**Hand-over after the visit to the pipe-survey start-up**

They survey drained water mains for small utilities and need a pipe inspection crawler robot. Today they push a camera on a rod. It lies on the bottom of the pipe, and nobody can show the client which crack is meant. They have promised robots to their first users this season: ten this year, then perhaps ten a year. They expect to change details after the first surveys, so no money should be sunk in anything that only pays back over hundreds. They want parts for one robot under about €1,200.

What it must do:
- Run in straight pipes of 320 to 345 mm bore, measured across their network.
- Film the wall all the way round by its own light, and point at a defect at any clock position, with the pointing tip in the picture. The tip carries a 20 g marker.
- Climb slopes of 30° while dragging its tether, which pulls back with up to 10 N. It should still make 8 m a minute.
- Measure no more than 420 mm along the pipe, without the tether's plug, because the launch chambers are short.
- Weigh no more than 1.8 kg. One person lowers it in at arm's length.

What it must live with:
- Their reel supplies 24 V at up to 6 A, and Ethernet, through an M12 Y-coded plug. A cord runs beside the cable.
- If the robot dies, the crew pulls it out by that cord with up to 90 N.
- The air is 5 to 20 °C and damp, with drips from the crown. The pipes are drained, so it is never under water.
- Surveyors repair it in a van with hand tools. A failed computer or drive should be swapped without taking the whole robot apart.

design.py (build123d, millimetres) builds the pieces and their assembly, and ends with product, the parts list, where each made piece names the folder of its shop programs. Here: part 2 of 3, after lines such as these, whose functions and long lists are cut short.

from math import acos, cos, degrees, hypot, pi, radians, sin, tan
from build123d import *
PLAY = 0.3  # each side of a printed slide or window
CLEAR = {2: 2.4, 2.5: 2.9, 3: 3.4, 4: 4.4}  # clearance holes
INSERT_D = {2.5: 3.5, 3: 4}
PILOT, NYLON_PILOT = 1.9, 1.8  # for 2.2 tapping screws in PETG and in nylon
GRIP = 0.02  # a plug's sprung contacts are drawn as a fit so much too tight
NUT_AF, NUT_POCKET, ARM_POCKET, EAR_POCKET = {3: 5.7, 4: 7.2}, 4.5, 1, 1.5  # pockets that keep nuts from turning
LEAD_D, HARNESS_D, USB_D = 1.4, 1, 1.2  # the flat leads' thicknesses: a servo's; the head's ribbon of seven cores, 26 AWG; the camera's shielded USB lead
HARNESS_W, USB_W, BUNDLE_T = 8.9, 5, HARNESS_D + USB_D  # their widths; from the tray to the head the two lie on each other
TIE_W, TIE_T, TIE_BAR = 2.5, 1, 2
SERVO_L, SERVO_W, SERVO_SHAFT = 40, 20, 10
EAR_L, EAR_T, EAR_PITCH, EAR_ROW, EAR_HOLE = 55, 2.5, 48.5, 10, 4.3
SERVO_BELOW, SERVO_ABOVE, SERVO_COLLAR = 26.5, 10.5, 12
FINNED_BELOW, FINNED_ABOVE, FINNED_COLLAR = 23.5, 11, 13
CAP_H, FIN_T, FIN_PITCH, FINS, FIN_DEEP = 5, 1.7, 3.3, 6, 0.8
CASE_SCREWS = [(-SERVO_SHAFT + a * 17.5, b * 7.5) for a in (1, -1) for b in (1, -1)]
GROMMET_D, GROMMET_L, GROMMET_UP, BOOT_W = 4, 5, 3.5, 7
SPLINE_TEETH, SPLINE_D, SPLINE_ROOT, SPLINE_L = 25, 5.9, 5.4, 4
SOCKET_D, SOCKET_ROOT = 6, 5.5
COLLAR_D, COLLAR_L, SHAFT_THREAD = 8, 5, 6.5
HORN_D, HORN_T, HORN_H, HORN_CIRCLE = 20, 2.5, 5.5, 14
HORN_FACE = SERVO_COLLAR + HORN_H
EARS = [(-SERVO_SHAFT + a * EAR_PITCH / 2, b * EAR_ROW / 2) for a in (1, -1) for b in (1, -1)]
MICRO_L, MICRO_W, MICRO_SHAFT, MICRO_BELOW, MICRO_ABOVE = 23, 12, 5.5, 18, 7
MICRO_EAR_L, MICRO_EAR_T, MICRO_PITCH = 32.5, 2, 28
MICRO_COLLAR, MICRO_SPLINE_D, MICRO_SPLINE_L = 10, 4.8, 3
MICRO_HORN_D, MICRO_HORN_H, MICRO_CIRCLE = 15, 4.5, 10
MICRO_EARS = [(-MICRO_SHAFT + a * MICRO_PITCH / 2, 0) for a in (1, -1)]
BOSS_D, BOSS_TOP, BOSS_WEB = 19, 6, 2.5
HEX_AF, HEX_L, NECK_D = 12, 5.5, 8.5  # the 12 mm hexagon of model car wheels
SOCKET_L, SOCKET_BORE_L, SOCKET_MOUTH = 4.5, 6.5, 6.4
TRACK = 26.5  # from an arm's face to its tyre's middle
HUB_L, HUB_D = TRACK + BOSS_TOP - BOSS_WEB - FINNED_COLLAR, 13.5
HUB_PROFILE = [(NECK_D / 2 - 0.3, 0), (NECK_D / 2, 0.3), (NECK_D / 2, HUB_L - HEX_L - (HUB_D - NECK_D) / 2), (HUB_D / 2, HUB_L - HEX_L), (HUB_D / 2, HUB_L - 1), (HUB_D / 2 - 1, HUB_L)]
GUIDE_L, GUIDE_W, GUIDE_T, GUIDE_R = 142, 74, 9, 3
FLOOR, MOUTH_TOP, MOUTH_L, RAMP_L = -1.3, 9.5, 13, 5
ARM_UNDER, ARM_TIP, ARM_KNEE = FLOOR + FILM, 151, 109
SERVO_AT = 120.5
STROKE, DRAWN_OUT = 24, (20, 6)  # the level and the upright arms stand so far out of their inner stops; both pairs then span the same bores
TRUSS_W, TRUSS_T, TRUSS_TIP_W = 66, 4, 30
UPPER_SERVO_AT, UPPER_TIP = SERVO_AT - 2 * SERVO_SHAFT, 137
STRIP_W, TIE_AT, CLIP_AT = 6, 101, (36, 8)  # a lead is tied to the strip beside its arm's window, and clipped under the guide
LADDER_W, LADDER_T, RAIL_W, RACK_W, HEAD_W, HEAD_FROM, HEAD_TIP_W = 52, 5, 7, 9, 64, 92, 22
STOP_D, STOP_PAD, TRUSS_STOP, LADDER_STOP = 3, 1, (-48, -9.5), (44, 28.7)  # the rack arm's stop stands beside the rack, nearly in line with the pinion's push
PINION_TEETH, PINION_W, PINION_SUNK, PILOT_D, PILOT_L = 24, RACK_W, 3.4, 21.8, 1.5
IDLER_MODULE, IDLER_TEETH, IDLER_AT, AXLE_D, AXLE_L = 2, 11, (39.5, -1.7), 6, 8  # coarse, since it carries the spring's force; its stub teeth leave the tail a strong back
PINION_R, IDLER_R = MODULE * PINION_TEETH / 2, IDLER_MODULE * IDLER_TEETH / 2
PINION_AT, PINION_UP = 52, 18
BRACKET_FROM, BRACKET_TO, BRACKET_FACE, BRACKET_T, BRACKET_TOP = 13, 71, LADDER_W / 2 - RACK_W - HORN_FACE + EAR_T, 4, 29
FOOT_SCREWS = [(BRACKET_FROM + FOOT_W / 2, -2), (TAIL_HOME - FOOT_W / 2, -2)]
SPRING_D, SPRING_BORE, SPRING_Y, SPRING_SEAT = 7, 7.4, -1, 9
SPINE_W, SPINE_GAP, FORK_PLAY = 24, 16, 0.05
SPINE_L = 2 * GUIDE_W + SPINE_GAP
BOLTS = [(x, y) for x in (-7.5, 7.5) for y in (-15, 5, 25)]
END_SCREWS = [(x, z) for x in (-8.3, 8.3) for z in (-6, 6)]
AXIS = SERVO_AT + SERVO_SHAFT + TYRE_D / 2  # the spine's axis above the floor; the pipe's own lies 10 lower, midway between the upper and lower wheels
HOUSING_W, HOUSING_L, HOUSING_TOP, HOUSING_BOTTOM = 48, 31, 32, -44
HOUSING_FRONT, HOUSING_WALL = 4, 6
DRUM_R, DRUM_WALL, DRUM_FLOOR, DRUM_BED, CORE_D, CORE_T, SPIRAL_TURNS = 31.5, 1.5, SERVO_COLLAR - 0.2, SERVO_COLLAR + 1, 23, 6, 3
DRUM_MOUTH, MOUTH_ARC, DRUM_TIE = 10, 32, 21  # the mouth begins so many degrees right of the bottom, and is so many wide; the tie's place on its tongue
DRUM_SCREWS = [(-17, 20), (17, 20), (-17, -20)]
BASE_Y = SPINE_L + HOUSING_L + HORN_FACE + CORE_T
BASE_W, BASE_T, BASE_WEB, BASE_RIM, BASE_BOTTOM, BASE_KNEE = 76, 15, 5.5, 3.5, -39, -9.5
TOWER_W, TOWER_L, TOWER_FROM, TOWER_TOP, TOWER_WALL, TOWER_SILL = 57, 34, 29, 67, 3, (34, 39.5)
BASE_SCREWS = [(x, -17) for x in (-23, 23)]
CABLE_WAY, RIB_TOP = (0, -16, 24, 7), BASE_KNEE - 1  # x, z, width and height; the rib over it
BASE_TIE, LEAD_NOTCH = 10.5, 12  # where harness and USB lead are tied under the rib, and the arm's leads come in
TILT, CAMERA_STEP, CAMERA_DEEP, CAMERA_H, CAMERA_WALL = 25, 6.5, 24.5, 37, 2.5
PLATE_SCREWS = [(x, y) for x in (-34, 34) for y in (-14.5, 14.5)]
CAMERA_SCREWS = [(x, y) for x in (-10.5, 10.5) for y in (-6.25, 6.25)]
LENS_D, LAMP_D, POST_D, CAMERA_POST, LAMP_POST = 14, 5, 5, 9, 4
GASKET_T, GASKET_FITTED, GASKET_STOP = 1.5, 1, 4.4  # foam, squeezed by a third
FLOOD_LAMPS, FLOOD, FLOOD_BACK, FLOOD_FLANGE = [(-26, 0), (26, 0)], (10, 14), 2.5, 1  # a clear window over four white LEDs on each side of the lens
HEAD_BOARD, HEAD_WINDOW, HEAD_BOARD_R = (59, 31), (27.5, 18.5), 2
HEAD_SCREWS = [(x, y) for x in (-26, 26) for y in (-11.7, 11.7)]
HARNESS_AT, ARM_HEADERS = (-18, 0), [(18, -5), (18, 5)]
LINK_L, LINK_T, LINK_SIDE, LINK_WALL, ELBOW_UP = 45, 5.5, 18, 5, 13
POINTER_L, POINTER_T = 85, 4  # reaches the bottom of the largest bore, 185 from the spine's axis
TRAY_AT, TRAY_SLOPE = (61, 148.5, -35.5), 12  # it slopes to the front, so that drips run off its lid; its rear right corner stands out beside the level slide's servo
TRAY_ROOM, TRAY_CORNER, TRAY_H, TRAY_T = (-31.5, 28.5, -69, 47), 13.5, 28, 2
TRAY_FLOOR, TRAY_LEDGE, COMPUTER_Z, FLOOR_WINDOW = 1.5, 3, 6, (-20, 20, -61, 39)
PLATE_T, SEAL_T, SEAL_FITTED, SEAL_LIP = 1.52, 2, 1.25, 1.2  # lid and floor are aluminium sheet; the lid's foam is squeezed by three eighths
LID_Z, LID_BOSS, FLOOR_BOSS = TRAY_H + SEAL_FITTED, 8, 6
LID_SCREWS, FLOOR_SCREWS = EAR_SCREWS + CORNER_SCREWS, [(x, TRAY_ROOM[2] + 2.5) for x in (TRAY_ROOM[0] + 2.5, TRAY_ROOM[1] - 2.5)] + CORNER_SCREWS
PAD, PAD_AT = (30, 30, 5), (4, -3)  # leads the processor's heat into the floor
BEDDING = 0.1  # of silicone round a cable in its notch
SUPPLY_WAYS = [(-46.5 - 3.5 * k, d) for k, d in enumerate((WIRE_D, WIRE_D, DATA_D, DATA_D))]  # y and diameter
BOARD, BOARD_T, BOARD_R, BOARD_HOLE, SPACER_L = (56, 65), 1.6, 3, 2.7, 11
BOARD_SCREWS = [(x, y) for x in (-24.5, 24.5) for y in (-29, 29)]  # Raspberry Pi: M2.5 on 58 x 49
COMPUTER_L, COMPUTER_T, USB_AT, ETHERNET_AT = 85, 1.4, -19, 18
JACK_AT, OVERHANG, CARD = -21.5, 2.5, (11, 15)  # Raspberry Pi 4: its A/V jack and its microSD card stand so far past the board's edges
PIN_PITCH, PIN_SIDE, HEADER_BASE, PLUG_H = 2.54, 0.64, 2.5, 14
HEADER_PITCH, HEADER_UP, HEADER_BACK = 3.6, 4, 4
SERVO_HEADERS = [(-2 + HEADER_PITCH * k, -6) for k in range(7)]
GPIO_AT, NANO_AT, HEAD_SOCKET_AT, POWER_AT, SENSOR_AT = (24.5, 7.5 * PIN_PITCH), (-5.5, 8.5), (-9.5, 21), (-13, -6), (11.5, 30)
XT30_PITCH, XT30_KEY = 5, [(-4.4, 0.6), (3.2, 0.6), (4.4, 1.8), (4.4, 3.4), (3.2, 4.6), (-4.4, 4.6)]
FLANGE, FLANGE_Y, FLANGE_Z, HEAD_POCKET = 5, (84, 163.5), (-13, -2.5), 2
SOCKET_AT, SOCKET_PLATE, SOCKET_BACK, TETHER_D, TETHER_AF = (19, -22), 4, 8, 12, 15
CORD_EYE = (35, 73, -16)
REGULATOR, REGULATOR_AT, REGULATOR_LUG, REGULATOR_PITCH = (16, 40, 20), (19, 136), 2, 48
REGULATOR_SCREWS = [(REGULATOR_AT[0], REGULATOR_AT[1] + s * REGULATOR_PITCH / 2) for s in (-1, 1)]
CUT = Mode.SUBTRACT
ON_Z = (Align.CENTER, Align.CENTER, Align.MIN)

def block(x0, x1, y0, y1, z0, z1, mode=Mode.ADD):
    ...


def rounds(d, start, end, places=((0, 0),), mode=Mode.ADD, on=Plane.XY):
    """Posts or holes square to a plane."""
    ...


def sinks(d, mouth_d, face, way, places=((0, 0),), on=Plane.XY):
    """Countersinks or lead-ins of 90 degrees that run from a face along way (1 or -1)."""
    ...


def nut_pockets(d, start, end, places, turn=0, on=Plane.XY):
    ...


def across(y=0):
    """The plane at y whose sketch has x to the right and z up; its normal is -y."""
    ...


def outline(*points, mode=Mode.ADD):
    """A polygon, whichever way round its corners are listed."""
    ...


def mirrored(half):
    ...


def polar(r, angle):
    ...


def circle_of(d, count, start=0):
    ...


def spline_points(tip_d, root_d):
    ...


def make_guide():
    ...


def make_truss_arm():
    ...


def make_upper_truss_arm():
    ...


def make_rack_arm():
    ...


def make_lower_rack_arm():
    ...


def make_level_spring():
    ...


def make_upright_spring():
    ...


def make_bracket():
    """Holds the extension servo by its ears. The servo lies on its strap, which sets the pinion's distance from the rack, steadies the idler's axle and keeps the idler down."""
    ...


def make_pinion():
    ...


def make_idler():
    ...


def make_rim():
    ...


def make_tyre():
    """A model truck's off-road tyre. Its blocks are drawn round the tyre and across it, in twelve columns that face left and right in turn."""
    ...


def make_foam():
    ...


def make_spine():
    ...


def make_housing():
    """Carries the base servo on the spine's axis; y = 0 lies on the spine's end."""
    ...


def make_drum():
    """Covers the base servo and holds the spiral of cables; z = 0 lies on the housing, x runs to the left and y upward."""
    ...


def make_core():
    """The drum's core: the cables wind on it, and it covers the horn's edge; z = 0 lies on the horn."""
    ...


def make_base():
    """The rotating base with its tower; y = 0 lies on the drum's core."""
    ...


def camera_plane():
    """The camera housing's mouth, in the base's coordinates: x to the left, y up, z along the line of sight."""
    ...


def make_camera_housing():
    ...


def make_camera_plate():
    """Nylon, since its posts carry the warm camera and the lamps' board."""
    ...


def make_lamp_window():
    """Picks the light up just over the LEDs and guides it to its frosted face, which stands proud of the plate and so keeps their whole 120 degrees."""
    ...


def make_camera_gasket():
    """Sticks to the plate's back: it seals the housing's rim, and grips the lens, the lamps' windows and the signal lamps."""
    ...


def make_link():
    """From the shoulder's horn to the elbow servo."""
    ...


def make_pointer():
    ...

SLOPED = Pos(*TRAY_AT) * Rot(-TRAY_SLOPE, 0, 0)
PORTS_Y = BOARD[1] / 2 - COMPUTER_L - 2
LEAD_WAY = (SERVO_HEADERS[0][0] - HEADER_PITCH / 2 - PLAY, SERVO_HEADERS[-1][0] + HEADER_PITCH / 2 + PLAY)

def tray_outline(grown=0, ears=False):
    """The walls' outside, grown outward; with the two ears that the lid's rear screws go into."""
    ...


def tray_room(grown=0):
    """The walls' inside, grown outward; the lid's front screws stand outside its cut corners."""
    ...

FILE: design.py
def make_tray():
    """The frame of the boards' box, on a flange that shares three of the spine's bolts. Floor and lid shut it against splashes: it has no vents."""
    (left, _, back, front), spine, level = TRAY_ROOM, SPINE_W / 2, SLOPED.inverse()
    wall, x = TRAY_AT[0] + left - TRAY_T / 2, HEAD_SOCKET_AT[0]
    bolts = [(SPINE_L - GUIDE_W / 2 - y, BOLTS[0][0]) for _, y in BOLTS[:3]]
    with BuildPart(mode=Mode.PRIVATE) as flange:
        block(spine, spine + FLANGE, *FLANGE_Y, *FLANGE_Z)
        block(spine, wall, FLANGE_Y[0], FLANGE_Y[0] + 13, *FLANGE_Z)
        for (far, _), (near, _) in zip(bolts, bolts[1:]):
            block(spine, wall, near + 6, far - 6, FLANGE_Z[0], FLANGE_Z[1] - 4)
        block(spine, wall, bolts[0][0] + 6, bolts[0][0] + 14, FLANGE_Z[0], FLANGE_Z[1] - 7)
        # it holds its bolts' heads, so that three nuts on the open side free the tray with all that it carries; the bolts drop in by slots, and leave the wall whole
        rounds(CLEAR[3], spine, spine + FLANGE, bolts, CUT, Plane.YZ)
        nut_pockets(3, spine + FLANGE - HEAD_POCKET, spine + FLANGE, bolts, 30, Plane.YZ)
        for y, z in bolts:
            block(spine, spine + FLANGE, y - CLEAR[3] / 2, y + CLEAR[3] / 2, z, FLANGE_Z[1], CUT)
        for middle, y in REGULATOR_SCREWS:
            block(spine, middle + 4.5, y - 4, y + 3.5, FLANGE_Z[0], FLANGE_Z[1] - 3)
        rounds(INSERT_D[3], FLANGE_Z[0], FLANGE_Z[0] + 6.2, REGULATOR_SCREWS, CUT)
        with BuildSketch(across(FLANGE_Y[0])):  # the socket's plate
            with Locations(SOCKET_AT):
                Circle(TETHER_AF / 2 + 2)
            outline((spine, SOCKET_AT[1]), (wall, SOCKET_AT[1]), (wall, FLANGE_Z[0]), (spine, FLANGE_Z[0]))
            with Locations(SOCKET_AT):
                Circle(TETHER_D / 2 + 0.15, mode=CUT)
        extrude(amount=-SOCKET_PLATE)
        with BuildSketch(Plane.XY.offset(CORD_EYE[2] - 3)):  # the eye for the tether's strain relief
            with Locations(CORD_EYE[:2]):
                Circle(6)
                Rectangle(12, 9, align=(Align.CENTER, Align.MIN))
                Circle(2.5, mode=CUT)
        extrude(amount=6)
    with BuildPart() as tray:
        with BuildSketch(Plane.XY.offset(TRAY_FLOOR)):
            add(tray_outline())
        extrude(amount=TRAY_H - TRAY_FLOOR)
        with BuildSketch(Plane.XY.offset(TRAY_H)):
            add(tray_outline(ears=True))
        extrude(amount=-LID_BOSS + 1)
        with Locations(level):
            add(flange.part)
        with BuildSketch(Plane.XY.offset(TRAY_LEDGE)):
            add(tray_room())
        extrude(amount=TRAY_H, mode=CUT)
        # the floor is bedded under a ledge, which carries the boards
        with BuildSketch(Plane.XY.offset(TRAY_FLOOR)):
            add(tray_outline(PLAY))
        extrude(amount=-TRAY_H, mode=CUT)
        block(*FLOOR_WINDOW, TRAY_FLOOR, TRAY_LEDGE, CUT)
        rounds(FLOOR_BOSS, TRAY_LEDGE, TRAY_FLOOR + 7, FLOOR_SCREWS[:2])
        rounds(NYLON_PILOT, TRAY_FLOOR, TRAY_FLOOR + 5.8, FLOOR_SCREWS, CUT)
        rounds(7, TRAY_LEDGE, COMPUTER_Z, BOARD_SCREWS)
        rounds(INSERT_D[2.5], TRAY_FLOOR, COMPUTER_Z, BOARD_SCREWS, CUT)
        # the lid stops on four bosses outside its gasket
        rounds(LID_BOSS, TRAY_H, LID_Z, LID_SCREWS)
        rounds(INSERT_D[3], LID_Z - 7, LID_Z, LID_SCREWS, CUT)
        # notches of the cables' own sections: each is laid in with its plug on and bedded in silicone, and the lid's gasket presses on it
        block(*LEAD_WAY, back - TRAY_T, back, TRAY_H - LEAD_D - 2 * BEDDING, TRAY_H, CUT)
        for width, deep in ((HARNESS_W, HARNESS_D), (USB_W, BUNDLE_T)):
            block(x - width / 2 - PLAY, x + width / 2 + PLAY, front, front + TRAY_T, TRAY_H - deep - 2 * BEDDING, TRAY_H, CUT)
        with BuildSketch(Plane.YZ.offset(left)):
            for y, d in SUPPLY_WAYS:
                with Locations((y, TRAY_H)):
                    SlotOverall(2 * (d + 2 * BEDDING), d + 2 * BEDDING, rotation=90)
        extrude(amount=-TRAY_T, mode=CUT)
    return tray.part


def make_floor_plate():
    """Shuts the tray from below, and is the computer's heat sink."""
    with BuildPart() as floor:
        extrude(tray_outline(), amount=PLATE_T)
        rounds(2.5, 0, PLATE_T, FLOOR_SCREWS, CUT)
    return floor.part


def make_lid():
    with BuildPart() as lid:
        extrude(tray_outline(ears=True), amount=PLATE_T)
        rounds(CLEAR[3], 0, PLATE_T, LID_SCREWS, CUT)
    return lid.part


def make_lid_gasket():
    """Sticks under the lid."""
    with BuildPart() as gasket:
        with BuildSketch():
            add(tray_room(TRAY_T))
            add(tray_room(-SEAL_LIP), mode=CUT)
        extrude(amount=SEAL_T)
    return gasket.part


def make_spacer():
    with BuildPart() as spacer:
        rounds(5.8, 0, SPACER_L)
        rounds(CLEAR[2.5], 0, SPACER_L, mode=CUT)
    return spacer.part


def make_controller():
    with BuildPart() as board:
        with BuildSketch():
            RectangleRounded(*BOARD, BOARD_R)
            with Locations(*BOARD_SCREWS):
                Circle(BOARD_HOLE / 2, mode=CUT)
        extrude(amount=BOARD_T)
        # the heavy leads' plated holes
        rounds(1.9, 0, BOARD_T, [(POWER_AT[0] + s * XT30_PITCH / 2, POWER_AT[1]) for s in (-1, 1)], CUT)
    return board.part


def make_head_board():
    with BuildPart() as board:
        with BuildSketch():
            RectangleRounded(*HEAD_BOARD, HEAD_BOARD_R)
            RectangleRounded(*HEAD_WINDOW, HEAD_BOARD_R, mode=CUT)
            with Locations(*HEAD_SCREWS):
                Circle(CLEAR[2] / 2, mode=CUT)
        extrude(amount=BOARD_T)
    return board.part


# ---- Bought units
def servo_case(below, above, collar, finned):
    with BuildPart() as case:
        with BuildSketch(Plane.XY.offset(-below)):
            with Locations((-SERVO_SHAFT, 0)):
                RectangleRounded(SERVO_L, SERVO_W, 1.5)
        extrude(amount=below + above)
        chamfer(case.faces().sort_by(Axis.Z)[0].edges(), 0.8)
        with BuildSketch(Plane.XZ):  # the gear cover's sloping ends
            outline((-SERVO_SHAFT - SERVO_L / 2, above - 3.5), (-SERVO_SHAFT - SERVO_L / 2 + 5, above), (-SERVO_SHAFT - SERVO_L / 2, above))
            outline((SERVO_L / 2 - SERVO_SHAFT, above - 3.5), (SERVO_L / 2 - SERVO_SHAFT - 3, above), (SERVO_L / 2 - SERVO_SHAFT, above))
        extrude(amount=SERVO_W, both=True, mode=CUT)
        with BuildSketch():
            with Locations((-SERVO_SHAFT, 0)):
                RectangleRounded(EAR_L, SERVO_W - 1, 2)
            with Locations(*EARS):
                Circle(EAR_HOLE / 2, mode=CUT)
        extrude(amount=EAR_T)
        rounds(13, above, collar - 0.5)
        if not finned:
            block(-SERVO_L / 2 - 2, -3, -7, 7, above, above + 1)
        rounds(COLLAR_D + 0.1, collar - COLLAR_L - 0.05, collar, mode=CUT)
        end = SERVO_L / 2 - SERVO_SHAFT
        if finned:
            with BuildSketch(Plane.XY.offset(CAP_H - below)):  # the grooves between the fins
                with Locations((-SERVO_SHAFT, 0)):
                    Rectangle(SERVO_L + 2, SERVO_W + 2)
                    RectangleRounded(SERVO_L - 2 * FIN_DEEP, SERVO_W - 2 * FIN_DEEP, 0.7, mode=CUT)
            extrude(amount=(FINS - 1) * FIN_PITCH + FIN_T, mode=CUT)
            with BuildSketch(Plane.YZ.offset(end - 1)):  # the grommet's collar and its tapered nose
                with Locations((0, GROMMET_UP - below)):
                    SlotOverall(GROMMET_D + 1.5, GROMMET_D, rotation=90)
            extrude(amount=2.5)
            with Locations(Pos(end, 0, GROMMET_UP - below) * Rot(0, 90, 0)):
                Cone(GROMMET_D / 2 - 0.1, GROMMET_D / 2 - 0.5, GROMMET_L, align=ON_Z)
            with BuildSketch(Plane.XZ):  # a rib on each ear
                for s in (1, -1):
                    outline(*[(s * x - SERVO_SHAFT, z) for x, z in ((SERVO_L / 2, EAR_T), (EAR_L / 2 - 1, EAR_T), (SERVO_L / 2, above - 4))])
            extrude(amount=0.7, both=True)
            add(make_fins(), mode=CUT)
        else:
            with BuildSketch(Plane.XY.offset(GROMMET_UP - below)):  # the lead's flat boot
                outline(*mirrored([(end - 1, BOOT_W / 2 + 0.5), (end + GROMMET_L, BOOT_W / 2 - 1)]))
            extrude(amount=GROMMET_D / 2 - 0.5, both=True)
            with BuildSketch(Plane.XY.offset(CAP_H + 0.5 - below), Plane.XY.offset(-3)):  # the seams of the bottom cover and the gear cover
                with Locations((-SERVO_SHAFT, 0)):
                    Rectangle(SERVO_L + 2, SERVO_W + 2)
                    RectangleRounded(SERVO_L - 0.6, SERVO_W - 0.6, 1.2, mode=CUT)
            extrude(amount=0.3, mode=CUT)
            rounds(2, -below, -below + 8, CASE_SCREWS, CUT)
        rounds(4, -below, -below + 1.2, CASE_SCREWS, CUT)
    return case.part


def make_wheel_servo():
    return servo_case(FINNED_BELOW, FINNED_ABOVE, FINNED_COLLAR, True)


def make_servo():
    return servo_case(SERVO_BELOW, SERVO_ABOVE, SERVO_COLLAR, False)


def make_fins():
    """The wheel servo's aluminium fins, drawn in one with the four long screws that clamp its case"""
    with BuildPart() as fins:
        for k in range(FINS):
            with BuildSketch(Plane.XY.offset(CAP_H - FINNED_BELOW + k * FIN_PITCH)):
                with Locations((-SERVO_SHAFT, 0)):
                    RectangleRounded(SERVO_L + 0.1, SERVO_W + 0.1, 1.5)
                    RectangleRounded(SERVO_L - 6, SERVO_W - 6, 2, mode=CUT)
            extrude(amount=FIN_T)
        rounds(2, -FINNED_BELOW, -1, CASE_SCREWS)
        with Locations(*[(x, y, -FINNED_BELOW) for x, y in CASE_SCREWS]):
            add(make_case_screw())
    return fins.part


def make_case_screw():
    with BuildPart() as screw:
        rounds(3.6, -0.2, 1.2)
        rounds(2, 1.2, 8)
        block(-1.1, 1.1, -0.25, 0.25, -0.2, 0.6, CUT)
        block(-0.25, 0.25, -1.1, 1.1, -0.2, 0.6, CUT)
    return screw.part


def make_output():
    """A standard servo's splined shaft; z = 0 is its collar's face."""
    with BuildPart() as shaft:
        rounds(COLLAR_D, -COLLAR_L, 0)
        with BuildSketch():
            outline(*spline_points(SPLINE_D, SPLINE_ROOT))
        extrude(amount=SPLINE_L)
        rounds(3, SPLINE_L - SHAFT_THREAD, SPLINE_L, mode=CUT)
    return shaft.part


def make_hub():
    """Joins the servo's 25T spline to the rim's hexagon."""
    with BuildPart() as hub:
        with BuildSketch():
            RegularPolygon(HEX_AF / 2, 6, major_radius=False)
        extrude(amount=HUB_L)
        with BuildSketch(Plane.XZ):
            outline((0, 0), *HUB_PROFILE, (0, HUB_L))
        revolve(axis=Axis.Z, mode=Mode.INTERSECT)
        with BuildSketch():
            outline(*spline_points(SOCKET_D, SOCKET_ROOT))
        extrude(amount=SOCKET_L, mode=CUT)
        rounds(SOCKET_ROOT, 0, SOCKET_BORE_L, mode=CUT)
        rounds(CLEAR[3], 0, HUB_L, mode=CUT)
        sinks(SOCKET_ROOT - 0.3, SOCKET_MOUTH, 0, 1)
    return hub.part


def make_horn():
    with BuildPart() as horn:
        rounds(9, 0, HORN_H)
        rounds(HORN_D, HORN_H - HORN_T, HORN_H)
        with BuildSketch():
            outline(*spline_points(SOCKET_D, SOCKET_ROOT))
        extrude(amount=SPLINE_L + 0.1, mode=CUT)
        rounds(3.2, 0, HORN_H, mode=CUT)
        rounds(2, 0, HORN_H, circle_of(HORN_CIRCLE, 4), CUT)
    return horn.part


def make_micro_servo():
    with BuildPart() as case:
        with BuildSketch(Plane.XY.offset(-MICRO_BELOW)):
            with Locations((-MICRO_SHAFT, 0)):
                RectangleRounded(MICRO_L, MICRO_W, 1)
        extrude(amount=MICRO_BELOW + MICRO_ABOVE)
        with BuildSketch():
            with Locations((-MICRO_SHAFT, 0)):
                RectangleRounded(MICRO_EAR_L, MICRO_W, 1)
            with Locations(*MICRO_EARS):
                Circle(1.2, mode=CUT)
        extrude(amount=MICRO_EAR_T)
        rounds(11, MICRO_ABOVE, MICRO_COLLAR - 0.5)
        rounds(6.1, MICRO_COLLAR - 4.05, MICRO_COLLAR, mode=CUT)
    return case.part


def make_micro_output():
    with BuildPart() as shaft:
        rounds(6, -4, 0)
        with BuildSketch():
            outline(*spline_points(MICRO_SPLINE_D, MICRO_SPLINE_D - 0.4))
        extrude(amount=MICRO_SPLINE_L)
        rounds(2, -3, MICRO_SPLINE_L, mode=CUT)
    return shaft.part


def make_micro_horn():
    with BuildPart() as horn:
        rounds(7, 0, MICRO_HORN_H)
        rounds(MICRO_HORN_D, MICRO_HORN_H - 2, MICRO_HORN_H)
        with BuildSketch():
            outline(*spline_points(MICRO_SPLINE_D + 0.1, MICRO_SPLINE_D - 0.3))
        extrude(amount=MICRO_SPLINE_L + 0.1, mode=CUT)
        rounds(2.2, 0, MICRO_HORN_H, mode=CUT)
        rounds(2, 0, MICRO_HORN_H, circle_of(MICRO_CIRCLE, 2), CUT)
    return horn.part


def make_computer():
    near, far, side, top = BOARD[1] / 2 - COMPUTER_L, BOARD[1] / 2, BOARD[0] / 2, COMPUTER_T
    with BuildPart() as computer:
        with BuildSketch():
            with Locations((0, near + COMPUTER_L / 2)):
                RectangleRounded(BOARD[0], COMPUTER_L, BOARD_R)
            with Locations(*BOARD_SCREWS):
                Circle(BOARD_HOLE / 2, mode=CUT)
        extrude(amount=COMPUTER_T)
        for x in (USB_AT, USB_AT + 18):  # USB
            block(x - 6.6, x + 6.6, near - 2, near + 15, top, top + 15.5)
        block(USB_AT - 6, USB_AT + 6, near - 2, near + 8, top + 2, top + 6.5, CUT)
        block(ETHERNET_AT - 8, ETHERNET_AT + 8, near - 2, near + 19, top, top + 13.5)  # Ethernet
        block(ETHERNET_AT - 5.85, ETHERNET_AT + 5.85, near - 2, near + 11, top + 4, top + 11, CUT)
        block(-3, 12, -4, 11, top, top + 2.4)  # processor
        block(-2, 11, -17, -7, top, top + 1)  # memory
        for y, width in ((21.3, 9), (6.5, 7), (-7, 7)):  # USB-C and HDMI
            block(-29.3, -21.5, y - width / 2, y + width / 2, top, top + 3)
        block(-side, 12.5 - side, JACK_AT - 3.5, JACK_AT + 3.5, top, top + 6)  # A/V jack
        rounds(6, -side - OVERHANG, -side, [(JACK_AT, top + 3)], on=Plane.YZ)
        block(-6, 6, far - 13, far - 1.5, -1.4, 0)  # the microSD card in its holder
        block(-CARD[0] / 2, CARD[0] / 2, far + OVERHANG - CARD[1], far + OVERHANG, -1.3, -0.5)
        block(-11, 11, far - 5.5, far - 2.5, top, top + 5.5)  # the display's and the camera's ribbon sockets
        block(-27.5, -5.5, -15.5, -12.5, top, top + 5.5)
        block(16, 21, -31.5, -26.5, top, top + 8.5)  # PoE pins
        block(GPIO_AT[0] - PIN_PITCH, GPIO_AT[0] + PIN_PITCH, -10 * PIN_PITCH, 10 * PIN_PITCH, top, top + HEADER_BASE)
        with Locations((GPIO_AT[0], 0, top)), GridLocations(PIN_PITCH, PIN_PITCH, 2, 20):
            Box(PIN_SIDE, PIN_SIDE, 8.5, align=ON_Z)
    return computer.part


def make_thermal_pad():
    with BuildPart() as pad:
        Box(*PAD, align=ON_Z)
    return pad.part


def make_gpio_socket():
    with BuildPart() as socket:
        block(-PIN_PITCH, PIN_PITCH, -2.5 * PIN_PITCH, 2.5 * PIN_PITCH, HEADER_BASE, SPACER_L)
        with GridLocations(PIN_PITCH, PIN_PITCH, 2, 5):
            Box(PIN_SIDE - GRIP, PIN_SIDE - GRIP, 9, align=ON_Z, mode=CUT)
    return socket.part


def make_nano():
    with BuildPart() as nano:
        for y in (-3 * PIN_PITCH, 3 * PIN_PITCH):
            block(-7.5 * PIN_PITCH, 7.5 * PIN_PITCH, y - PIN_PITCH / 2, y + PIN_PITCH / 2, 0, HEADER_BASE)
        block(-21.6, 21.6, -8.9, 8.9, HEADER_BASE, HEADER_BASE + BOARD_T)
        block(-23, -14, -3.8, 3.8, HEADER_BASE + BOARD_T, 8)  # USB
        with Locations(Pos(-3, 0, HEADER_BASE + BOARD_T) * Rot(0, 0, 45)):
            Box(7, 7, 1, align=ON_Z)
    return nano.part


def pin_row(side, height, mode):
    with GridLocations(1, PIN_PITCH, 1, 3):
        Box(side, side, height, align=ON_Z, mode=mode)


def make_servo_header():
    with BuildPart() as header:
        Box(PIN_PITCH, 3 * PIN_PITCH, HEADER_BASE, align=ON_Z)
        pin_row(PIN_SIDE, 8.5, Mode.ADD)
    return header.part

def make_angled_header():
    """z runs along the plug; the board lies at y = -HEADER_UP, and the middle leg enters it HEADER_BACK behind the base."""
    with BuildPart() as header:
        block(-PIN_PITCH / 2, PIN_PITCH / 2, -HEADER_UP, 1.5 * PIN_PITCH, 0, HEADER_BASE)
        pin_row(PIN_SIDE, 8.5, Mode.ADD)
        for y in (-PIN_PITCH, 0, PIN_PITCH):
            half, knee = PIN_SIDE / 2, -HEADER_BACK - y
            block(-half, half, y - half, y + half, knee - half, 0)
            block(-half, half, -HEADER_UP, y, knee - half, knee + half)
    return header.part


def make_sensor():
    """An 18 x 13 module on one row of seven pins."""
    with BuildPart() as sensor:
        Box(7 * PIN_PITCH, PIN_PITCH, HEADER_BASE, align=ON_Z)
        block(-9, 9, -11.5, 1.5, HEADER_BASE, HEADER_BASE + BOARD_T)
        block(-1.5, 1.5, -7, -4.5, HEADER_BASE + BOARD_T, HEADER_BASE + BOARD_T + 0.9)
    return sensor.part


def make_servo_plug():
    with BuildPart() as plug:
        block(-1.3, 1.3, -3.9, 3.9, HEADER_BASE, HEADER_BASE + PLUG_H)
        chamfer(plug.edges().filter_by(Axis.Z).group_by(Axis.X)[0], 0.6)  # its key
        pin_row(PIN_SIDE - GRIP, 9, CUT)
    return plug.part


def make_head_socket():
    """JST XH, seven ways."""
    with BuildPart() as socket:
        block(-10, 10, -3.4, 2.4, 0, 7)
        block(-9.1, 9.1, -2.6, 1.6, 2, 7, CUT)
        block(-7, -5.5, 1.6, 2.4, 3, 7, CUT)
    return socket.part


def make_head_plug():
    with BuildPart() as plug:
        block(-9.1, 9.1, -2.6 - GRIP, 1.6 + GRIP, 2, 9.5)
        block(-6.9, -5.6, 1.6, 2.2, 3.5, 9.5)
    return plug.part


def make_power_socket():
    """XT30, lying, its mouth toward +x."""
    with BuildPart() as socket:
        block(1, 13, -5, 5, 0, 5.2)
        with BuildSketch(Plane.YZ.offset(7)):
            outline(*XT30_KEY)
        extrude(amount=6, mode=CUT)
    return socket.part


def make_power_plug():
    with BuildPart() as plug:
        with BuildSketch(Plane.YZ.offset(7)):
            outline(*XT30_KEY)
            offset(amount=GRIP, kind=Kind.INTERSECTION)
        extrude(amount=6)
        block(13, 20, -5, 5, 0, 5.2)
    return plug.part


def make_usb_plug():
    """USB A, angled."""
    with BuildPart() as plug:
        block(-6, 6, 0, 9, 2 - GRIP, 6.5 + GRIP)
        block(-8, 10, -9, 0, 0.5, 8)
    return plug.part


def make_ethernet_plug():
    """RJ45, angled."""
    with BuildPart() as plug:
        block(-5.85, 5.85, 0, 12, 4 - GRIP, 11 + GRIP)
        block(-8, 7, -12, 0, 3, 12)
    return plug.part


def make_tether_socket():
    """M12 Y-coded, with potted leads; z = 0 is the plate's face, and the tether comes from +z."""
    with BuildPart() as socket:
        with BuildSketch():
            RegularPolygon(TETHER_AF / 2, 6, major_radius=False, rotation=30)
        extrude(amount=3)
        rounds(TETHER_D, -SOCKET_BACK, 13)
        rounds(TETHER_D - 3.5, 5, 13, mode=CUT)
        rounds(1, 5, 11, circle_of(5, 8))
    return socket.part


def make_regulator():
    """z = 0 is the face that its lugs are screwed to."""
    with BuildPart() as regulator:
        block(-REGULATOR[0] / 2, REGULATOR[0] / 2, -REGULATOR[1] / 2, REGULATOR[1] / 2, -REGULATOR[2], 0)
        fillet(regulator.edges().filter_by(Axis.Y), 1.5)
        with BuildSketch():
            SlotOverall(REGULATOR_PITCH + 7, 8, rotation=90)
            with GridLocations(1, REGULATOR_PITCH, 1, 2):
                Circle(CLEAR[3] / 2, mode=CUT)
        extrude(amount=-REGULATOR_LUG)
        with Locations((0, 0, -REGULATOR[2])), GridLocations(3, 1, 4, 1):  # cooling ribs
            Box(1.5, REGULATOR[1], 2, align=ON_Z, mode=CUT)
    return regulator.part


def make_tie(width, height):
    """A cable tie as drawn tight round width x height; what it ties runs along x and lies on z = 0."""
    with BuildPart() as tie:
        with BuildSketch(Plane.YZ):
            with Locations((0, height / 2)):
                RectangleRounded(width + 2 * TIE_T, height + 2 * TIE_T, TIE_T)
                Rectangle(width, height, mode=CUT)
        extrude(amount=TIE_W / 2, both=True)
        block(-2.2, 2.2, -width / 2 - 3.5, -width / 2 - 0.3, height / 2 - 2, height / 2 + 2)
    return tie.part


def make_camera():
    with BuildPart() as camera:
        with BuildSketch(Plane.XY.offset(-BOARD_T)):
            RectangleRounded(25, 24, 2)
            with Locations(*CAMERA_SCREWS):
                Circle(1.2, mode=CUT)
        extrude(amount=BOARD_T)
        block(-7.5, 7.5, -7.5, 7.5, 0, 6)
        rounds(LENS_D, 6, CAMERA_POST + CAMERA_WALL + 1)
        sinks(6, 10, CAMERA_POST + CAMERA_WALL + 1, -1)
        block(-4, 4, -11, -7, -BOARD_T - 3, -BOARD_T)  # the USB lead's socket
    return camera.part


# ---- Standard parts
def key_socket(af, top, deep):
    with BuildSketch(Plane.XY.offset(top)) as socket:
        RegularPolygon(af / 2, 6, major_radius=False)
    extrude(socket.sketch, amount=-deep, mode=CUT)


def screw(d, length, head, key=None):
    """head: its outline (r, z) from the shank outward and up."""
    with BuildPart() as part:
        with BuildSketch(Plane.XZ):
            outline((0, -length), (0.38 * d, -length), (d / 2, -length + 0.12 * d), *head, (0, head[-1][1]))
        revolve(axis=Axis.Z)
        top = head[-1][1]
        if key:
            key_socket(key, top, 0.4 * d)
        else:
            block(-0.45 * d, 0.45 * d, -0.1 * d, 0.1 * d, top - 0.45 * d, top, CUT)
            block(-0.1 * d, 0.1 * d, -0.45 * d, 0.45 * d, top - 0.45 * d, top, CUT)
    return part.part


def cap_screw(d, length):
    head, key = {2: (3.8, 1.5), 2.5: (4.5, 2), 3: (5.5, 2.5)}[d]
    return screw(d, length, [(d / 2, 0), (head / 2, 0), (head / 2, 0.9 * d), (head / 2 - 0.08 * d, d)], key)


def button_screw(d, length):
    r, high = 0.95 * d, 0.55 * d
    return screw(d, length, [(d / 2, 0), (r, 0), (r, 0.15 * high), (0.9 * r, 0.42 * high), (0.7 * r, 0.76 * high), (0.42 * r, high)], {3: 2, 4: 2.5}[d])


def sunk_screw(length):
    return screw(3, length, [(1.5, -1.86), (3.36, 0)], 2)


def tapping_screw(length):
    return screw(2.2, length, [(1.1, 0), (2.1, 0), (2.1, 1.06), (1.4, 1.83)])


def nut(d, af, high, collar=0):
    with BuildPart() as part:
        with BuildSketch():
            RegularPolygon(af / 2, 6, major_radius=False)
        extrude(amount=high)
        with BuildSketch(Plane.XZ):
            outline((d / 2, 0), (af / 2, 0), (0.59 * af, 0.14 * high), (0.59 * af, 0.86 * high), (af / 2, high), (d / 2, high))
        revolve(axis=Axis.Z, mode=Mode.INTERSECT)
        if collar:
            with Locations((0, 0, high)):
                Cone(0.47 * af, 0.4 * af, collar, align=ON_Z)
            rounds(d, 0, high + collar, mode=CUT)
    return part.part


def hexagon_bolt(length):
    with BuildPart() as part:
        with BuildSketch():
            RegularPolygon(5.5 / 2, 6, major_radius=False)
        extrude(amount=2)
        rounds(3, -length, 0)
        chamfer(part.faces().sort_by(Axis.Z)[0].edges(), 0.36)
    return part.part


def insert(d, length):
    with BuildPart() as part:
        rounds(INSERT_D[d], -length, 0)
        rounds(d, -length, 0, mode=CUT)
    return part.part


def standoff(d, length):
    with BuildPart() as part:
        rounds(d, 0, length)
        chamfer(part.edges().filter_by(GeomType.CIRCLE), 0.3)
        rounds(3, 0, length, mode=CUT)
    return part.part


# ---- Where everything sits
FLIP = Rot(180, 0, 0)
CENTRE = Pos(0, 0, AXIS)
LEVEL = CENTRE * Pos(0, GUIDE_W / 2, 0)
UPRIGHT = CENTRE * Plane((0, SPINE_L - GUIDE_W / 2, 0), x_dir=(0, 0, -1), z_dir=(-1, 0, 0)).location
MODULES = [LEVEL, UPRIGHT]
SIDES = ["right", "left", "lower", "upper"]
# each wheel servo's shaft lies at its outer end
WHEEL_SERVOS = [LEVEL * Pos(SERVO_AT + SERVO_SHAFT, 0, ARM_UNDER + LADDER_T), LEVEL * Pos(-SERVO_AT - SERVO_SHAFT, 0, ARM_UNDER + TRUSS_T) * Rot(0, 0, 180),
                UPRIGHT * Pos(SERVO_AT + SERVO_SHAFT, 0, ARM_UNDER) * FLIP, UPRIGHT * Pos(-UPPER_SERVO_AT - SERVO_SHAFT, 0, ARM_UNDER) * Rot(0, 0, 180) * FLIP]
ARM_THICK = [LADDER_T, TRUSS_T, LADDER_T, TRUSS_T]
WHEEL_SHAFTS = [servo * Pos(0, 0, FINNED_COLLAR) for servo in WHEEL_SERVOS]
WHEELS = [shaft * Pos(0, 0, TRACK - FINNED_COLLAR) for shaft in WHEEL_SHAFTS]
IDLERS = [m * Pos(*IDLER_AT, ARM_UNDER) * Rot(0, 0, degrees(out / IDLER_R) - 90) for m, out in zip(MODULES, DRAWN_OUT)]  # with the arms in, a tooth points along the rack arm
EXTENDERS = [m * Plane((PINION_AT, BRACKET_FACE - EAR_T, PINION_UP), x_dir=(1, 0, 0), z_dir=(0, 1, 0)).location for m in MODULES]
HOUSING = CENTRE * Pos(0, SPINE_L, 0)
BASE_SERVO = HOUSING * Plane((0, HOUSING_L, 0), x_dir=(0, 0, 1), z_dir=(0, 1, 0)).location
BASE = CENTRE * Pos(0, BASE_Y, 0)
SHOULDER = BASE * Pos(SERVO_SHAFT, TOWER_L / 2, TOWER_TOP)
SERVOS = EXTENDERS + [BASE_SERVO, SHOULDER]
LINK = SHOULDER * Pos(0, 0, HORN_FACE)
ELBOW = LINK * Plane((LINK_SIDE, LINK_L, ELBOW_UP), x_dir=(0, 1, 0), z_dir=(1, 0, 0)).location
POINTER = ELBOW * Pos(0, 0, MICRO_COLLAR + MICRO_HORN_H)
MOUTH = BASE * camera_plane().location
HEAD_BOARD_BACK = MOUTH * Pos(0, 0, -LAMP_POST - BOARD_T)
DRUM = HOUSING * Plane((0, HOUSING_L, 0), x_dir=(-1, 0, 0), z_dir=(0, 1, 0)).location
SPRINGS = [m * Plane((SPRING_SEAT, SPRING_Y, 0), x_dir=(0, 1, 0), z_dir=(-1, 0, 0)).location for m in MODULES]
TRAY = CENTRE * SLOPED
COMPUTER = TRAY * Pos(0, 0, COMPUTER_Z)
CONTROLLER = COMPUTER * Pos(0, 0, COMPUTER_T + SPACER_L)
BOARD_TOP = CONTROLLER * Pos(0, 0, BOARD_T)
HEADERS = [BOARD_TOP * Pos(x, y - HEADER_BACK, HEADER_UP) * Rot(90, 0, 0) for x, y in SERVO_HEADERS] + [HEAD_BOARD_BACK * Pos(*at) * FLIP for at in ARM_HEADERS]
POWER = BOARD_TOP * Pos(*POWER_AT) * Rot(0, 0, -90)
HARNESS_ENDS = [BOARD_TOP * Pos(*HEAD_SOCKET_AT) * Pos(0, 2, 2.4) * Rot(-90, 0, 0), HEAD_BOARD_BACK * Pos(*HARNESS_AT) * Rot(0, 0, 90) * FLIP]
USB, ETHERNET = (COMPUTER * Pos(x, PORTS_Y, COMPUTER_T) for x in (USB_AT, ETHERNET_AT))
TETHER = CENTRE * Pos(SOCKET_AT[0], FLANGE_Y[0], SOCKET_AT[1]) * Rot(90, 0, 0)
REGULATOR_SEAT = CENTRE * Pos(*REGULATOR_AT, FLANGE_Z[0])
# cable ties: on the far edge of each arm, at the drum's mouth and in the base
ARM_TIES = [LEVEL * Pos(TIE_AT, (HEAD_W - STRIP_W) / 2, ARM_UNDER - LEAD_D), LEVEL * Pos(-TIE_AT, (TRUSS_W - STRIP_W) / 2, ARM_UNDER - LEAD_D),
            UPRIGHT * Pos(TIE_AT, (STRIP_W - HEAD_W) / 2, ARM_UNDER + LADDER_T + LEAD_D) * FLIP, UPRIGHT * Pos(-TIE_AT, (STRIP_W - TRUSS_W) / 2, ARM_UNDER + TRUSS_T + LEAD_D) * FLIP]
BUNDLE_TIES = [DRUM * Rot(0, 0, -DRUM_MOUTH) * Pos(-DRUM_TIE, (BUNDLE_T - TIE_BAR) / 2 - DRUM_R, DRUM_BED),
               BASE * Plane((-HARNESS_W / 2, BASE_TIE, RIB_TOP - (TIE_BAR + BUNDLE_T) / 2), x_dir=(0, 1, 0), z_dir=(1, 0, 0)).location]
TOWARD_Y = Rot(-90, 0, 0)  # turns a screw so that its head looks along +y


def spot(place, x=0, y=0, z=0):
    return [round(v, 3) for v in (place * Pos(x, y, z)).position]


def way(place, x=0, y=0, z=1):
    return [round(v, 4) for v in (place * Pos(x, y, z)).position - place.position]


def copies(piece, *numbers):
    return [f"{piece}-{n}" for n in numbers]


def batch(piece, size, k):
    """The k-th lot of so many copies of a piece, counted from 0."""
    return copies(piece, *range(size * k + 1, size * (k + 1) + 1))


def put(names, direction, travel):
    return {"put": [names] if isinstance(names, str) else names, "from": direction, "travel": travel}


def lead(d, *stops, finish="black rubber"):
    """A cable through its stops: (body, place, direction) where it is held, (body, x, y, z above the spine's axis) where it hangs free."""
    places = [Vector(*stop[1]) if len(stop) == 3 else Vector(stop[1], stop[2], stop[3] + AXIS) for stop in stops]
    legs = [(b - a).normalized() for a, b in zip(places, places[1:])]
    ways = [stop[2] if len(stop) == 3 else [round(v, 3) for v in (legs[k - 1] + legs[k]).normalized()] for k, stop in enumerate(stops)]
    return {"d": d, "finish": finish, "through": [[stop[0], list(place), direction] for stop, place, direction in zip(stops, places, ways)]}


def held(k):
    """A wheel's lead in its arm's tie, and at both ends of its guide's clip."""
    module, side = MODULES[k // 2], -1 if k % 2 else 1
    inward = way(module, -side, 0, 0)
    clip = [("frame", spot(module, side * (CLIP_AT[0] + along), CLIP_AT[1], -(GUIDE_T + LEAD_D) / 2), inward) for along in (5, -8)]
    return (f"{SIDES[k]} arm", spot(ARM_TIES[k], z=LEAD_D / 2), inward), clip


def layer(d):
    """How far the harness lies above, or the USB lead below, the middle of the two."""
    return (BUNDLE_T - d) / 2 * (1 if d == HARNESS_D else -1)


def bundled(k, d):
    """Harness or USB lead in the drum's tie (0) or the base's (1)."""
    return ("frame", "head")[k], spot(BUNDLE_TIES[k], 0, layer(d) + (TIE_BAR / 2, -TIE_BAR / 2)[k], HARNESS_W / 2), way(BUNDLE_TIES[k], 1, 0, 0)


def grommet(body, servo, below):
    return body, spot(servo, SERVO_L / 2 - SERVO_SHAFT + GROMMET_L, 0, GROMMET_UP - below), way(servo, 1, 0, 0)


def into(body, plug, height):
    return body, spot(plug, z=height), way(plug, z=-1)


def boxed(x, y, z, *heading):
    """A stop in the tray's coordinates."""
    return "frame", spot(TRAY, x, y, z), way(TRAY, *heading)


def servo_plug(k):
    return into("frame" if k < len(SERVO_HEADERS) else "head", HEADERS[k], HEADER_BASE + PLUG_H)


def under_lid(k):
    """A servo's lead through the tray's rear notch to its plug."""
    return [boxed(SERVO_HEADERS[k][0], TRAY_ROOM[2] + y, TRAY_H - LEAD_D / 2 - BEDDING, 0, 1, 0) for y in (-TRAY_T - 1, 1)] + [servo_plug(k)]


def supply_way(k):
    """A cable at both ends of its notch in the tray's left wall."""
    y, d = SUPPLY_WAYS[k]
    return [boxed(TRAY_ROOM[0] + x, y, TRAY_H - d / 2 - BEDDING, 1, 0, 0) for x in (-TRAY_T, 0)]


def spiral(d):
    """Harness or USB lead from the tray's front notch to the base's tie. 
    The spiral runs in steps of 45 degrees; its outer half is counted to the frame, its inner half to the head."""
    x, z, middle = HEAD_SOCKET_AT[0], TRAY_H - BUNDLE_T / 2 - BEDDING + layer(d), SPINE_L + HOUSING_L + DRUM_BED + HARNESS_W / 2
    notch = [boxed(x, TRAY_ROOM[3] + y, z, 0, 1, 0) for y in (-1, TRAY_T + 5)]
    fold = ("frame", [TRAY_AT[0] + x - 6, middle, AXIS - 22.5 + layer(d)], way(BUNDLE_TIES[0], 1, 0, 0))
    outer, inner, steps = DRUM_R - BUNDLE_T / 2, BUNDLE_T / 2 + TIE_BAR - RIB_TOP, 8 * SPIRAL_TURNS
    turns = []
    for k in range(steps + 1):
        angle = DRUM_MOUTH - 90 - 45 * k + 15 * (k == steps)
        (u, v), (du, dv) = polar(outer + (inner - outer) * k / steps - layer(d), angle), polar(1, angle - 90)
        turns.append(("frame" if 2 * k < steps else "head", [round(u, 2), middle, round(AXIS + v, 2)], [round(du, 3), 0, round(dv, 3)]))
    return [*notch, fold, bundled(0, d), *turns, ("head", spot(BASE, 0, 0, layer(d) - inner), way(BASE, 0, 1, 0)), bundled(1, d)]


if __name__ == "__main__":
    guide, bracket, pinion, idler = make_guide(), make_bracket(), make_pinion(), make_idler()
    rim, tyre, foam, hub, spacer, lamp_window = make_rim(), make_tyre(), make_foam(), make_hub(), make_spacer(), make_lamp_window()
    wheel_servo, fins, servo, output, horn, case_screw = make_wheel_servo(), make_fins(), make_servo(), make_output(), make_horn(), make_case_screw()
    header, angled_header, plug, head_socket, head_plug = make_servo_header(), make_angled_header(), make_servo_plug(), make_head_socket(), make_head_plug()
    m3_insert, short_insert, small_insert, lock_nut, m4_nut = insert(3, 5), insert(3, 4), insert(2.5, 4), nut(3, 5.5, 2.4, 1.6), nut(4, 7, 3.2, 1.8)
    m2x6, m2x8, m2x16, m25x18, m3x8, m3x12, m3x20, m3x25, m3x30 = (cap_screw(*size) for size in ((2, 6), (2, 8), (2, 16), (2.5, 18), (3, 8), (3, 12), (3, 20), (3, 25), (3, 30)))
    m4x12, stop_screw, button_6, tray_bolt = button_screw(4, 12), button_screw(STOP_D, 10), button_screw(3, 6), hexagon_bolt(35)
    sunk_8, sunk_10, sunk_20 = sunk_screw(8), sunk_screw(10), sunk_screw(20)
    horn_screw = screw(3, 6, [(1.5, 0), (2.8, 0), (2.8, 1.08), (1.6, 2.4)])
    short_tapper, long_tapper, axle = tapping_screw(6.5), tapping_screw(9.5), standoff(AXLE_D, AXLE_L)
    rack_tie, truss_tie, bundle_tie = make_tie(STRIP_W, LADDER_T + LEAD_D), make_tie(STRIP_W, TRUSS_T + LEAD_D), make_tie(TIE_BAR + BUNDLE_T, HARNESS_W)
    assembly = Compound(children=[
        CENTRE * make_spine(),  # Spine-1
        *[m * guide for m in MODULES],  # Guide bar
        LEVEL * make_rack_arm(),  # Rack arm-1
        LEVEL * make_truss_arm(),  # Truss arm-1
        UPRIGHT * make_lower_rack_arm(),  # Lower rack arm-1
        UPRIGHT * make_upper_truss_arm(),  # Upper truss arm-1
        SPRINGS[0] * make_level_spring(),  # Level spring-1
        SPRINGS[1] * make_upright_spring(),  # Upright spring-1
        *[m * bracket for m in MODULES],  # Servo bracket
        *[s * Pos(0, 0, HORN_FACE) * pinion for s in EXTENDERS],  # Pinion
        *[place * idler for place in IDLERS],  # Idler
        *[m * Pos(*IDLER_AT, FLOOR) * axle for m in MODULES],  # Idler axle
        *[m * Pos(*IDLER_AT, -GUIDE_T / 2) * FLIP * sunk_8 for m in MODULES],  # Axle screw
        *[m * Pos(*at, -GUIDE_T / 2 - STOP_PAD) * FLIP * short_insert for m in MODULES for at in (LADDER_STOP, TRUSS_STOP)],  # Stop insert
        *[m * Pos(*at, -GUIDE_T / 2 - STOP_PAD) * FLIP * stop_screw for m in MODULES for at in (LADDER_STOP, TRUSS_STOP)],  # Stop screw
        *[m * Pos(*at, FLOOR) * FLIP * m3_insert for m in MODULES for at in FOOT_SCREWS],  # Bracket insert
        *[m * Pos(*at, -GUIDE_T / 2) * FLIP * sunk_8 for m in MODULES for at in FOOT_SCREWS],  # Bracket screw
        *[LEVEL * Pos(*at, SPINE_W / 2) * m3x25 for at in BOLTS],  # Level bolt
        *[LEVEL * Pos(*at, NUT_POCKET - SPINE_W / 2) * Rot(0, 0, 30) * FLIP * lock_nut for at in BOLTS],  # Level nut
        *[UPRIGHT * Pos(*at, -SPINE_W / 2) * FLIP * m3x30 for at in BOLTS[:3]],  # Upright bolt
        *[UPRIGHT * Pos(*at, HEAD_POCKET - FLANGE - SPINE_W / 2) * FLIP * tray_bolt for at in BOLTS[3:]],  # Tray bolt
        *[UPRIGHT * Pos(*at, SPINE_W / 2) * lock_nut for at in BOLTS],  # Upright nut
        *[s * wheel_servo for s in WHEEL_SERVOS],  # Wheel servo
        *[s * fins for s in WHEEL_SERVOS],  # Wheel servo fins
        *[s * output for s in WHEEL_SHAFTS],  # Wheel servo shaft
        *[s * Pos(*at, EAR_T) * m3x12 for s in WHEEL_SERVOS for at in EARS],  # Arm screw
        *[s * Pos(*at, ARM_POCKET - t) * Rot(0, 0, 30) * FLIP * lock_nut for s, t in zip(WHEEL_SERVOS, ARM_THICK) for at in EARS],  # Arm nut
        *[s * hub for s in WHEEL_SHAFTS],  # Hub
        *[w * rim for w in WHEELS],  # Rim
        *[w * foam for w in WHEELS],  # Foam insert
        *[w * tyre for w in WHEELS],  # Tyre
        *[w * Pos(0, 0, BOSS_TOP) * m3x20 for w in WHEELS],  # Wheel screw
        *[s * servo for s in EXTENDERS],  # Slide servo
        *[s * Pos(*at, -SERVO_BELOW) * case_screw for s in EXTENDERS for at in CASE_SCREWS],  # Slide servo case screw
        *[s * Pos(0, 0, SERVO_COLLAR) * output for s in EXTENDERS],  # Slide servo shaft
        *[s * servo for s in SERVOS[2:]],  # Servo
        *[s * Pos(*at, -SERVO_BELOW) * case_screw for s in SERVOS[2:] for at in CASE_SCREWS],  # Servo case screw
        *[s * Pos(0, 0, SERVO_COLLAR) * output for s in SERVOS[2:]],  # Servo shaft
        *[s * Pos(0, 0, SERVO_COLLAR) * horn for s in SERVOS],  # Horn
        *[s * Pos(0, 0, HORN_FACE) * horn_screw for s in SERVOS],  # Horn screw
        *[s * Pos(*at) * FLIP * m4x12 for s in EXTENDERS for at in EARS],  # Ear screw
        *[s * Pos(*at, EAR_T + BRACKET_T - EAR_POCKET) * m4_nut for s in EXTENDERS for at in EARS],  # Ear nut
        *[s * Pos(*at, HORN_FACE + PINION_W - PINION_SUNK) * m2x8 for s in EXTENDERS for at in circle_of(HORN_CIRCLE, 4)],  # Pinion screw
        *[HOUSING * Pos(x, 0, z) * TOWARD_Y * m3_insert for x, z in END_SCREWS],  # Spine insert
        HOUSING * make_housing(),  # Servo housing-1
        *[HOUSING * Pos(x, HOUSING_FRONT, z) * TOWARD_Y * sunk_10 for x, z in END_SCREWS],  # Housing screw
        *[s * Pos(*at) * m3_insert for s in SERVOS[2:] for at in EARS],  # Servo insert
        *[s * Pos(*at, EAR_T) * m3x8 for s in SERVOS[2:] for at in EARS],  # Servo screw
        *[DRUM * Pos(-x, z) * m3_insert for x, z in DRUM_SCREWS],  # Drum insert
        DRUM * make_drum(),  # Cable drum-1
        *[DRUM * Pos(-x, z, DRUM_BED) * sunk_20 for x, z in DRUM_SCREWS],  # Drum screw
        BASE_SERVO * Pos(0, 0, HORN_FACE) * make_core(),  # Drum core-1
        BASE * make_base(),  # Base-1
        *[BASE_SERVO * Pos(*at, HORN_FACE + CORE_T + BASE_WEB) * m2x16 for at in circle_of(HORN_CIRCLE, 4)],  # Base screw
        *[BASE * Pos(x, BASE_T, z) * TOWARD_Y * m3_insert for x, z in BASE_SCREWS],  # Base insert
        BASE * make_camera_housing(),  # Camera housing-1
        *[BASE * Pos(x, BASE_T + CAMERA_WALL, z) * TOWARD_Y * m3x8 for x, z in BASE_SCREWS],  # Camera housing screw
        MOUTH * make_camera_plate(),  # Camera plate-1
        *[MOUTH * Pos(*at) * lamp_window for at in FLOOD_LAMPS],  # Lamp window
        MOUTH * Pos(0, 0, -GASKET_T) * make_camera_gasket(),  # Camera gasket-1
        *[MOUTH * Pos(*at, CAMERA_WALL) * long_tapper for at in PLATE_SCREWS],  # Plate screw
        MOUTH * Pos(0, 0, -CAMERA_POST) * make_camera(),  # Camera-1
        *[MOUTH * Pos(*at, -CAMERA_POST - BOARD_T) * FLIP * short_tapper for at in CAMERA_SCREWS],  # Camera screw
        HEAD_BOARD_BACK * make_head_board(),  # Head board-1
        *[HEAD_BOARD_BACK * Pos(*at) * FLIP * short_tapper for at in HEAD_SCREWS],  # Head board screw
        LINK * make_link(),  # Link-1
        *[LINK * Pos(*at, LINK_T) * m2x8 for at in circle_of(HORN_CIRCLE, 4)],  # Link screw
        ELBOW * make_micro_servo(),  # Elbow servo-1
        ELBOW * Pos(0, 0, MICRO_COLLAR) * make_micro_output(),  # Elbow servo shaft-1
        *[ELBOW * Pos(*at, MICRO_EAR_T) * short_tapper for at in MICRO_EARS],  # Elbow screw
        ELBOW * Pos(0, 0, MICRO_COLLAR) * make_micro_horn(),  # Elbow horn-1
        POINTER * m2x6,  # Elbow horn screw-1
        POINTER * make_pointer(),  # Pointer-1
        *[POINTER * Pos(*at, POINTER_T) * m2x6 for at in circle_of(MICRO_CIRCLE, 2)],  # Pointer screw
        TRAY * make_tray(),  # Tray-1
        *[COMPUTER * Pos(*at) * small_insert for at in BOARD_SCREWS],  # Board insert
        *[TRAY * Pos(*at, LID_Z) * m3_insert for at in LID_SCREWS],  # Tray insert
        TRAY * Pos(0, 0, TRAY_FLOOR - PLATE_T) * make_floor_plate(),  # Floor plate-1
        *[TRAY * Pos(*at, TRAY_FLOOR - PLATE_T) * FLIP * short_tapper for at in FLOOR_SCREWS],  # Floor screw
        TRAY * Pos(*PAD_AT, TRAY_FLOOR) * make_thermal_pad(),  # Thermal pad-1
        *[CENTRE * Pos(*at, FLANGE_Z[0]) * FLIP * m3_insert for at in REGULATOR_SCREWS],  # Regulator insert
        REGULATOR_SEAT * make_regulator(),  # Regulator-1
        *[CENTRE * Pos(*at, FLANGE_Z[0] - REGULATOR_LUG) * FLIP * button_6 for at in REGULATOR_SCREWS],  # Regulator screw
        TETHER * make_tether_socket(),  # Tether socket-1
        TETHER * Pos(0, 0, -SOCKET_PLATE) * Rot(0, 0, 30) * FLIP * nut(TETHER_D, TETHER_AF, 3),  # Socket nut-1
        COMPUTER * make_computer(),  # Computer-1
        USB * make_usb_plug(),  # USB plug-1
        ETHERNET * make_ethernet_plug(),  # Ethernet plug-1
        *[COMPUTER * Pos(*at, COMPUTER_T) * spacer for at in BOARD_SCREWS],  # Board spacer
        CONTROLLER * make_controller(),  # Controller board-1
        COMPUTER * Pos(*GPIO_AT, COMPUTER_T) * make_gpio_socket(),  # GPIO socket-1

        BOARD_TOP * Pos(*NANO_AT) * make_nano(),  # Microcontroller-1
        BOARD_TOP * Pos(*SENSOR_AT) * make_sensor(),  # Attitude sensor-1
        *[h * angled_header for h in HEADERS[:7]],  # Angled header
        *[h * header for h in HEADERS[7:]],  # Servo header
        *[h * plug for h in HEADERS],  # Servo plug
        *[h * head_socket for h in HARNESS_ENDS],  # Harness socket
        *[h * head_plug for h in HARNESS_ENDS],  # Harness plug
        POWER * make_power_socket(),  # Supply socket-1
        POWER * make_power_plug(),  # Supply plug-1
        *[BOARD_TOP * Pos(*at) * m25x18 for at in BOARD_SCREWS],  # Board screw
        TRAY * Pos(0, 0, LID_Z) * make_lid(),  # Lid-1
        TRAY * Pos(0, 0, LID_Z - SEAL_T) * make_lid_gasket(),  # Lid gasket-1
        *[TRAY * Pos(*at, LID_Z + PLATE_T) * button_6 for at in LID_SCREWS],  # Lid screw
        *[t * rack_tie for t in ARM_TIES[0::2]],  # Rack arm tie
        *[t * truss_tie for t in ARM_TIES[1::2]],  # Truss arm tie
        *[t * bundle_tie for t in BUNDLE_TIES],  # Harness tie
    ])

    BLACK, RED = "#1c1c1c plastic", "#c01818 plastic"
    WHEEL_SERVO = "continuous-rotation standard servo 7.4 V 1.8 A, 1.32 N m, 56 rpm, metal gears, two ball bearings, finned case"
    SERVO = "standard servo 7.4 V 1.8 A, 1.32 N m, 56 rpm, 360 degrees, metal gears, two ball bearings"
    SLIDE_SERVO = "programmable standard servo 7.4 V 2.3 A, 2.45 N m, 56 rpm, metal gears, two ball bearings, torque limit set to 1.05 N m"
    MICRO_SERVO = "micro servo 7.4 V 0.6 A, 0.2 N m, metal gears"
    PANEL_SOCKET = "M12 Y-coded panel socket, IP67, 30 V 6 A and two Ethernet pairs, with leads"
    STALL, RATED, RPM = 1.32, 0.45, 56  # rated: a third of the stall torque
    SLIDE_RATED, LIMITED = 0.8, 1.05  # a slide servo's: a third of its stall torque, and the limit that keeps its force under what the printed teeth bear
    TYRE_LOADS, CORD_PULL = (20, 41, 56, 20), 90  # with 20 N on the right and the upper tyre, which wedge the robot against the other two; the lower one carries it too
    WEDGE = (20, 15)  # the smallest bore meets the level and the upright tyres on their outer shoulders, and presses so many degrees off their planes
    SHAFT_THREADS = [{"male": False, "d": 3, "pitch": 0.5, "from": [0, 0, SPLINE_L], "to": [0, 0, SPLINE_L - SHAFT_THREAD]}]
    ARMS = ["Rack arm-1", "Truss arm-1", "Lower rack arm-1", "Upper truss arm-1"]
    COILS = ["Level spring-1", "Upright spring-1"]
    TRAVELS = [[-out, STROKE - out] for out in DRAWN_OUT]
    TIES = ["Rack arm tie-1", "Truss arm tie-1", "Rack arm tie-2", "Truss arm tie-2"]
    (RIGHT_TIE, RIGHT_CLIP), (LEFT_TIE, LEFT_CLIP), (LOWER_TIE, LOWER_CLIP), (UPPER_TIE, UPPER_CLIP) = (held(k) for k in range(4))
    OUTWARD = [way(m, s, 0, 0) for m in MODULES for s in (1, -1)]
    PER_DEGREE = pi / 180
    UP, DOWN, AHEAD, BACK, RIGHT, LEFT = [0, 0, 1], [0, 0, -1], [0, 1, 0], [0, -1, 0], [1, 0, 0], [-1, 0, 0]
    INTO_TRAY = way(TRAY)
    POLES = [(1, "red rubber"), (-1, "black rubber")]

    def printed(name, finish=BLACK, material="PETG"):
        return {name: {"folder": name.lower().replace(" ", "_"), "material": material, "finish": finish}}

    def stock(size, *names):
        return {name: {"bought": size, "finish": "brass" if size.startswith("INSERT") else "zinc steel"} for name in names}

    def unit(name, what, finish, material, grams, **more):
        return {name: {"bought": what, "finish": finish, "material": material, "grams": grams, **more}}

    def horn_threads(circle, count, top, deep):
        return [{"male": False, "d": 2, "pitch": 0.4, "from": [x, y, top], "to": [x, y, top - deep]} for x, y in circle_of(circle, count)]

    def servo_unit(k):
        name, n = ("Slide servo", "Servo")[k // 2], k % 2
        return [f"{name}-{n + 1}", f"{name} shaft-{n + 1}"] + batch(f"{name} case screw", 4, n)
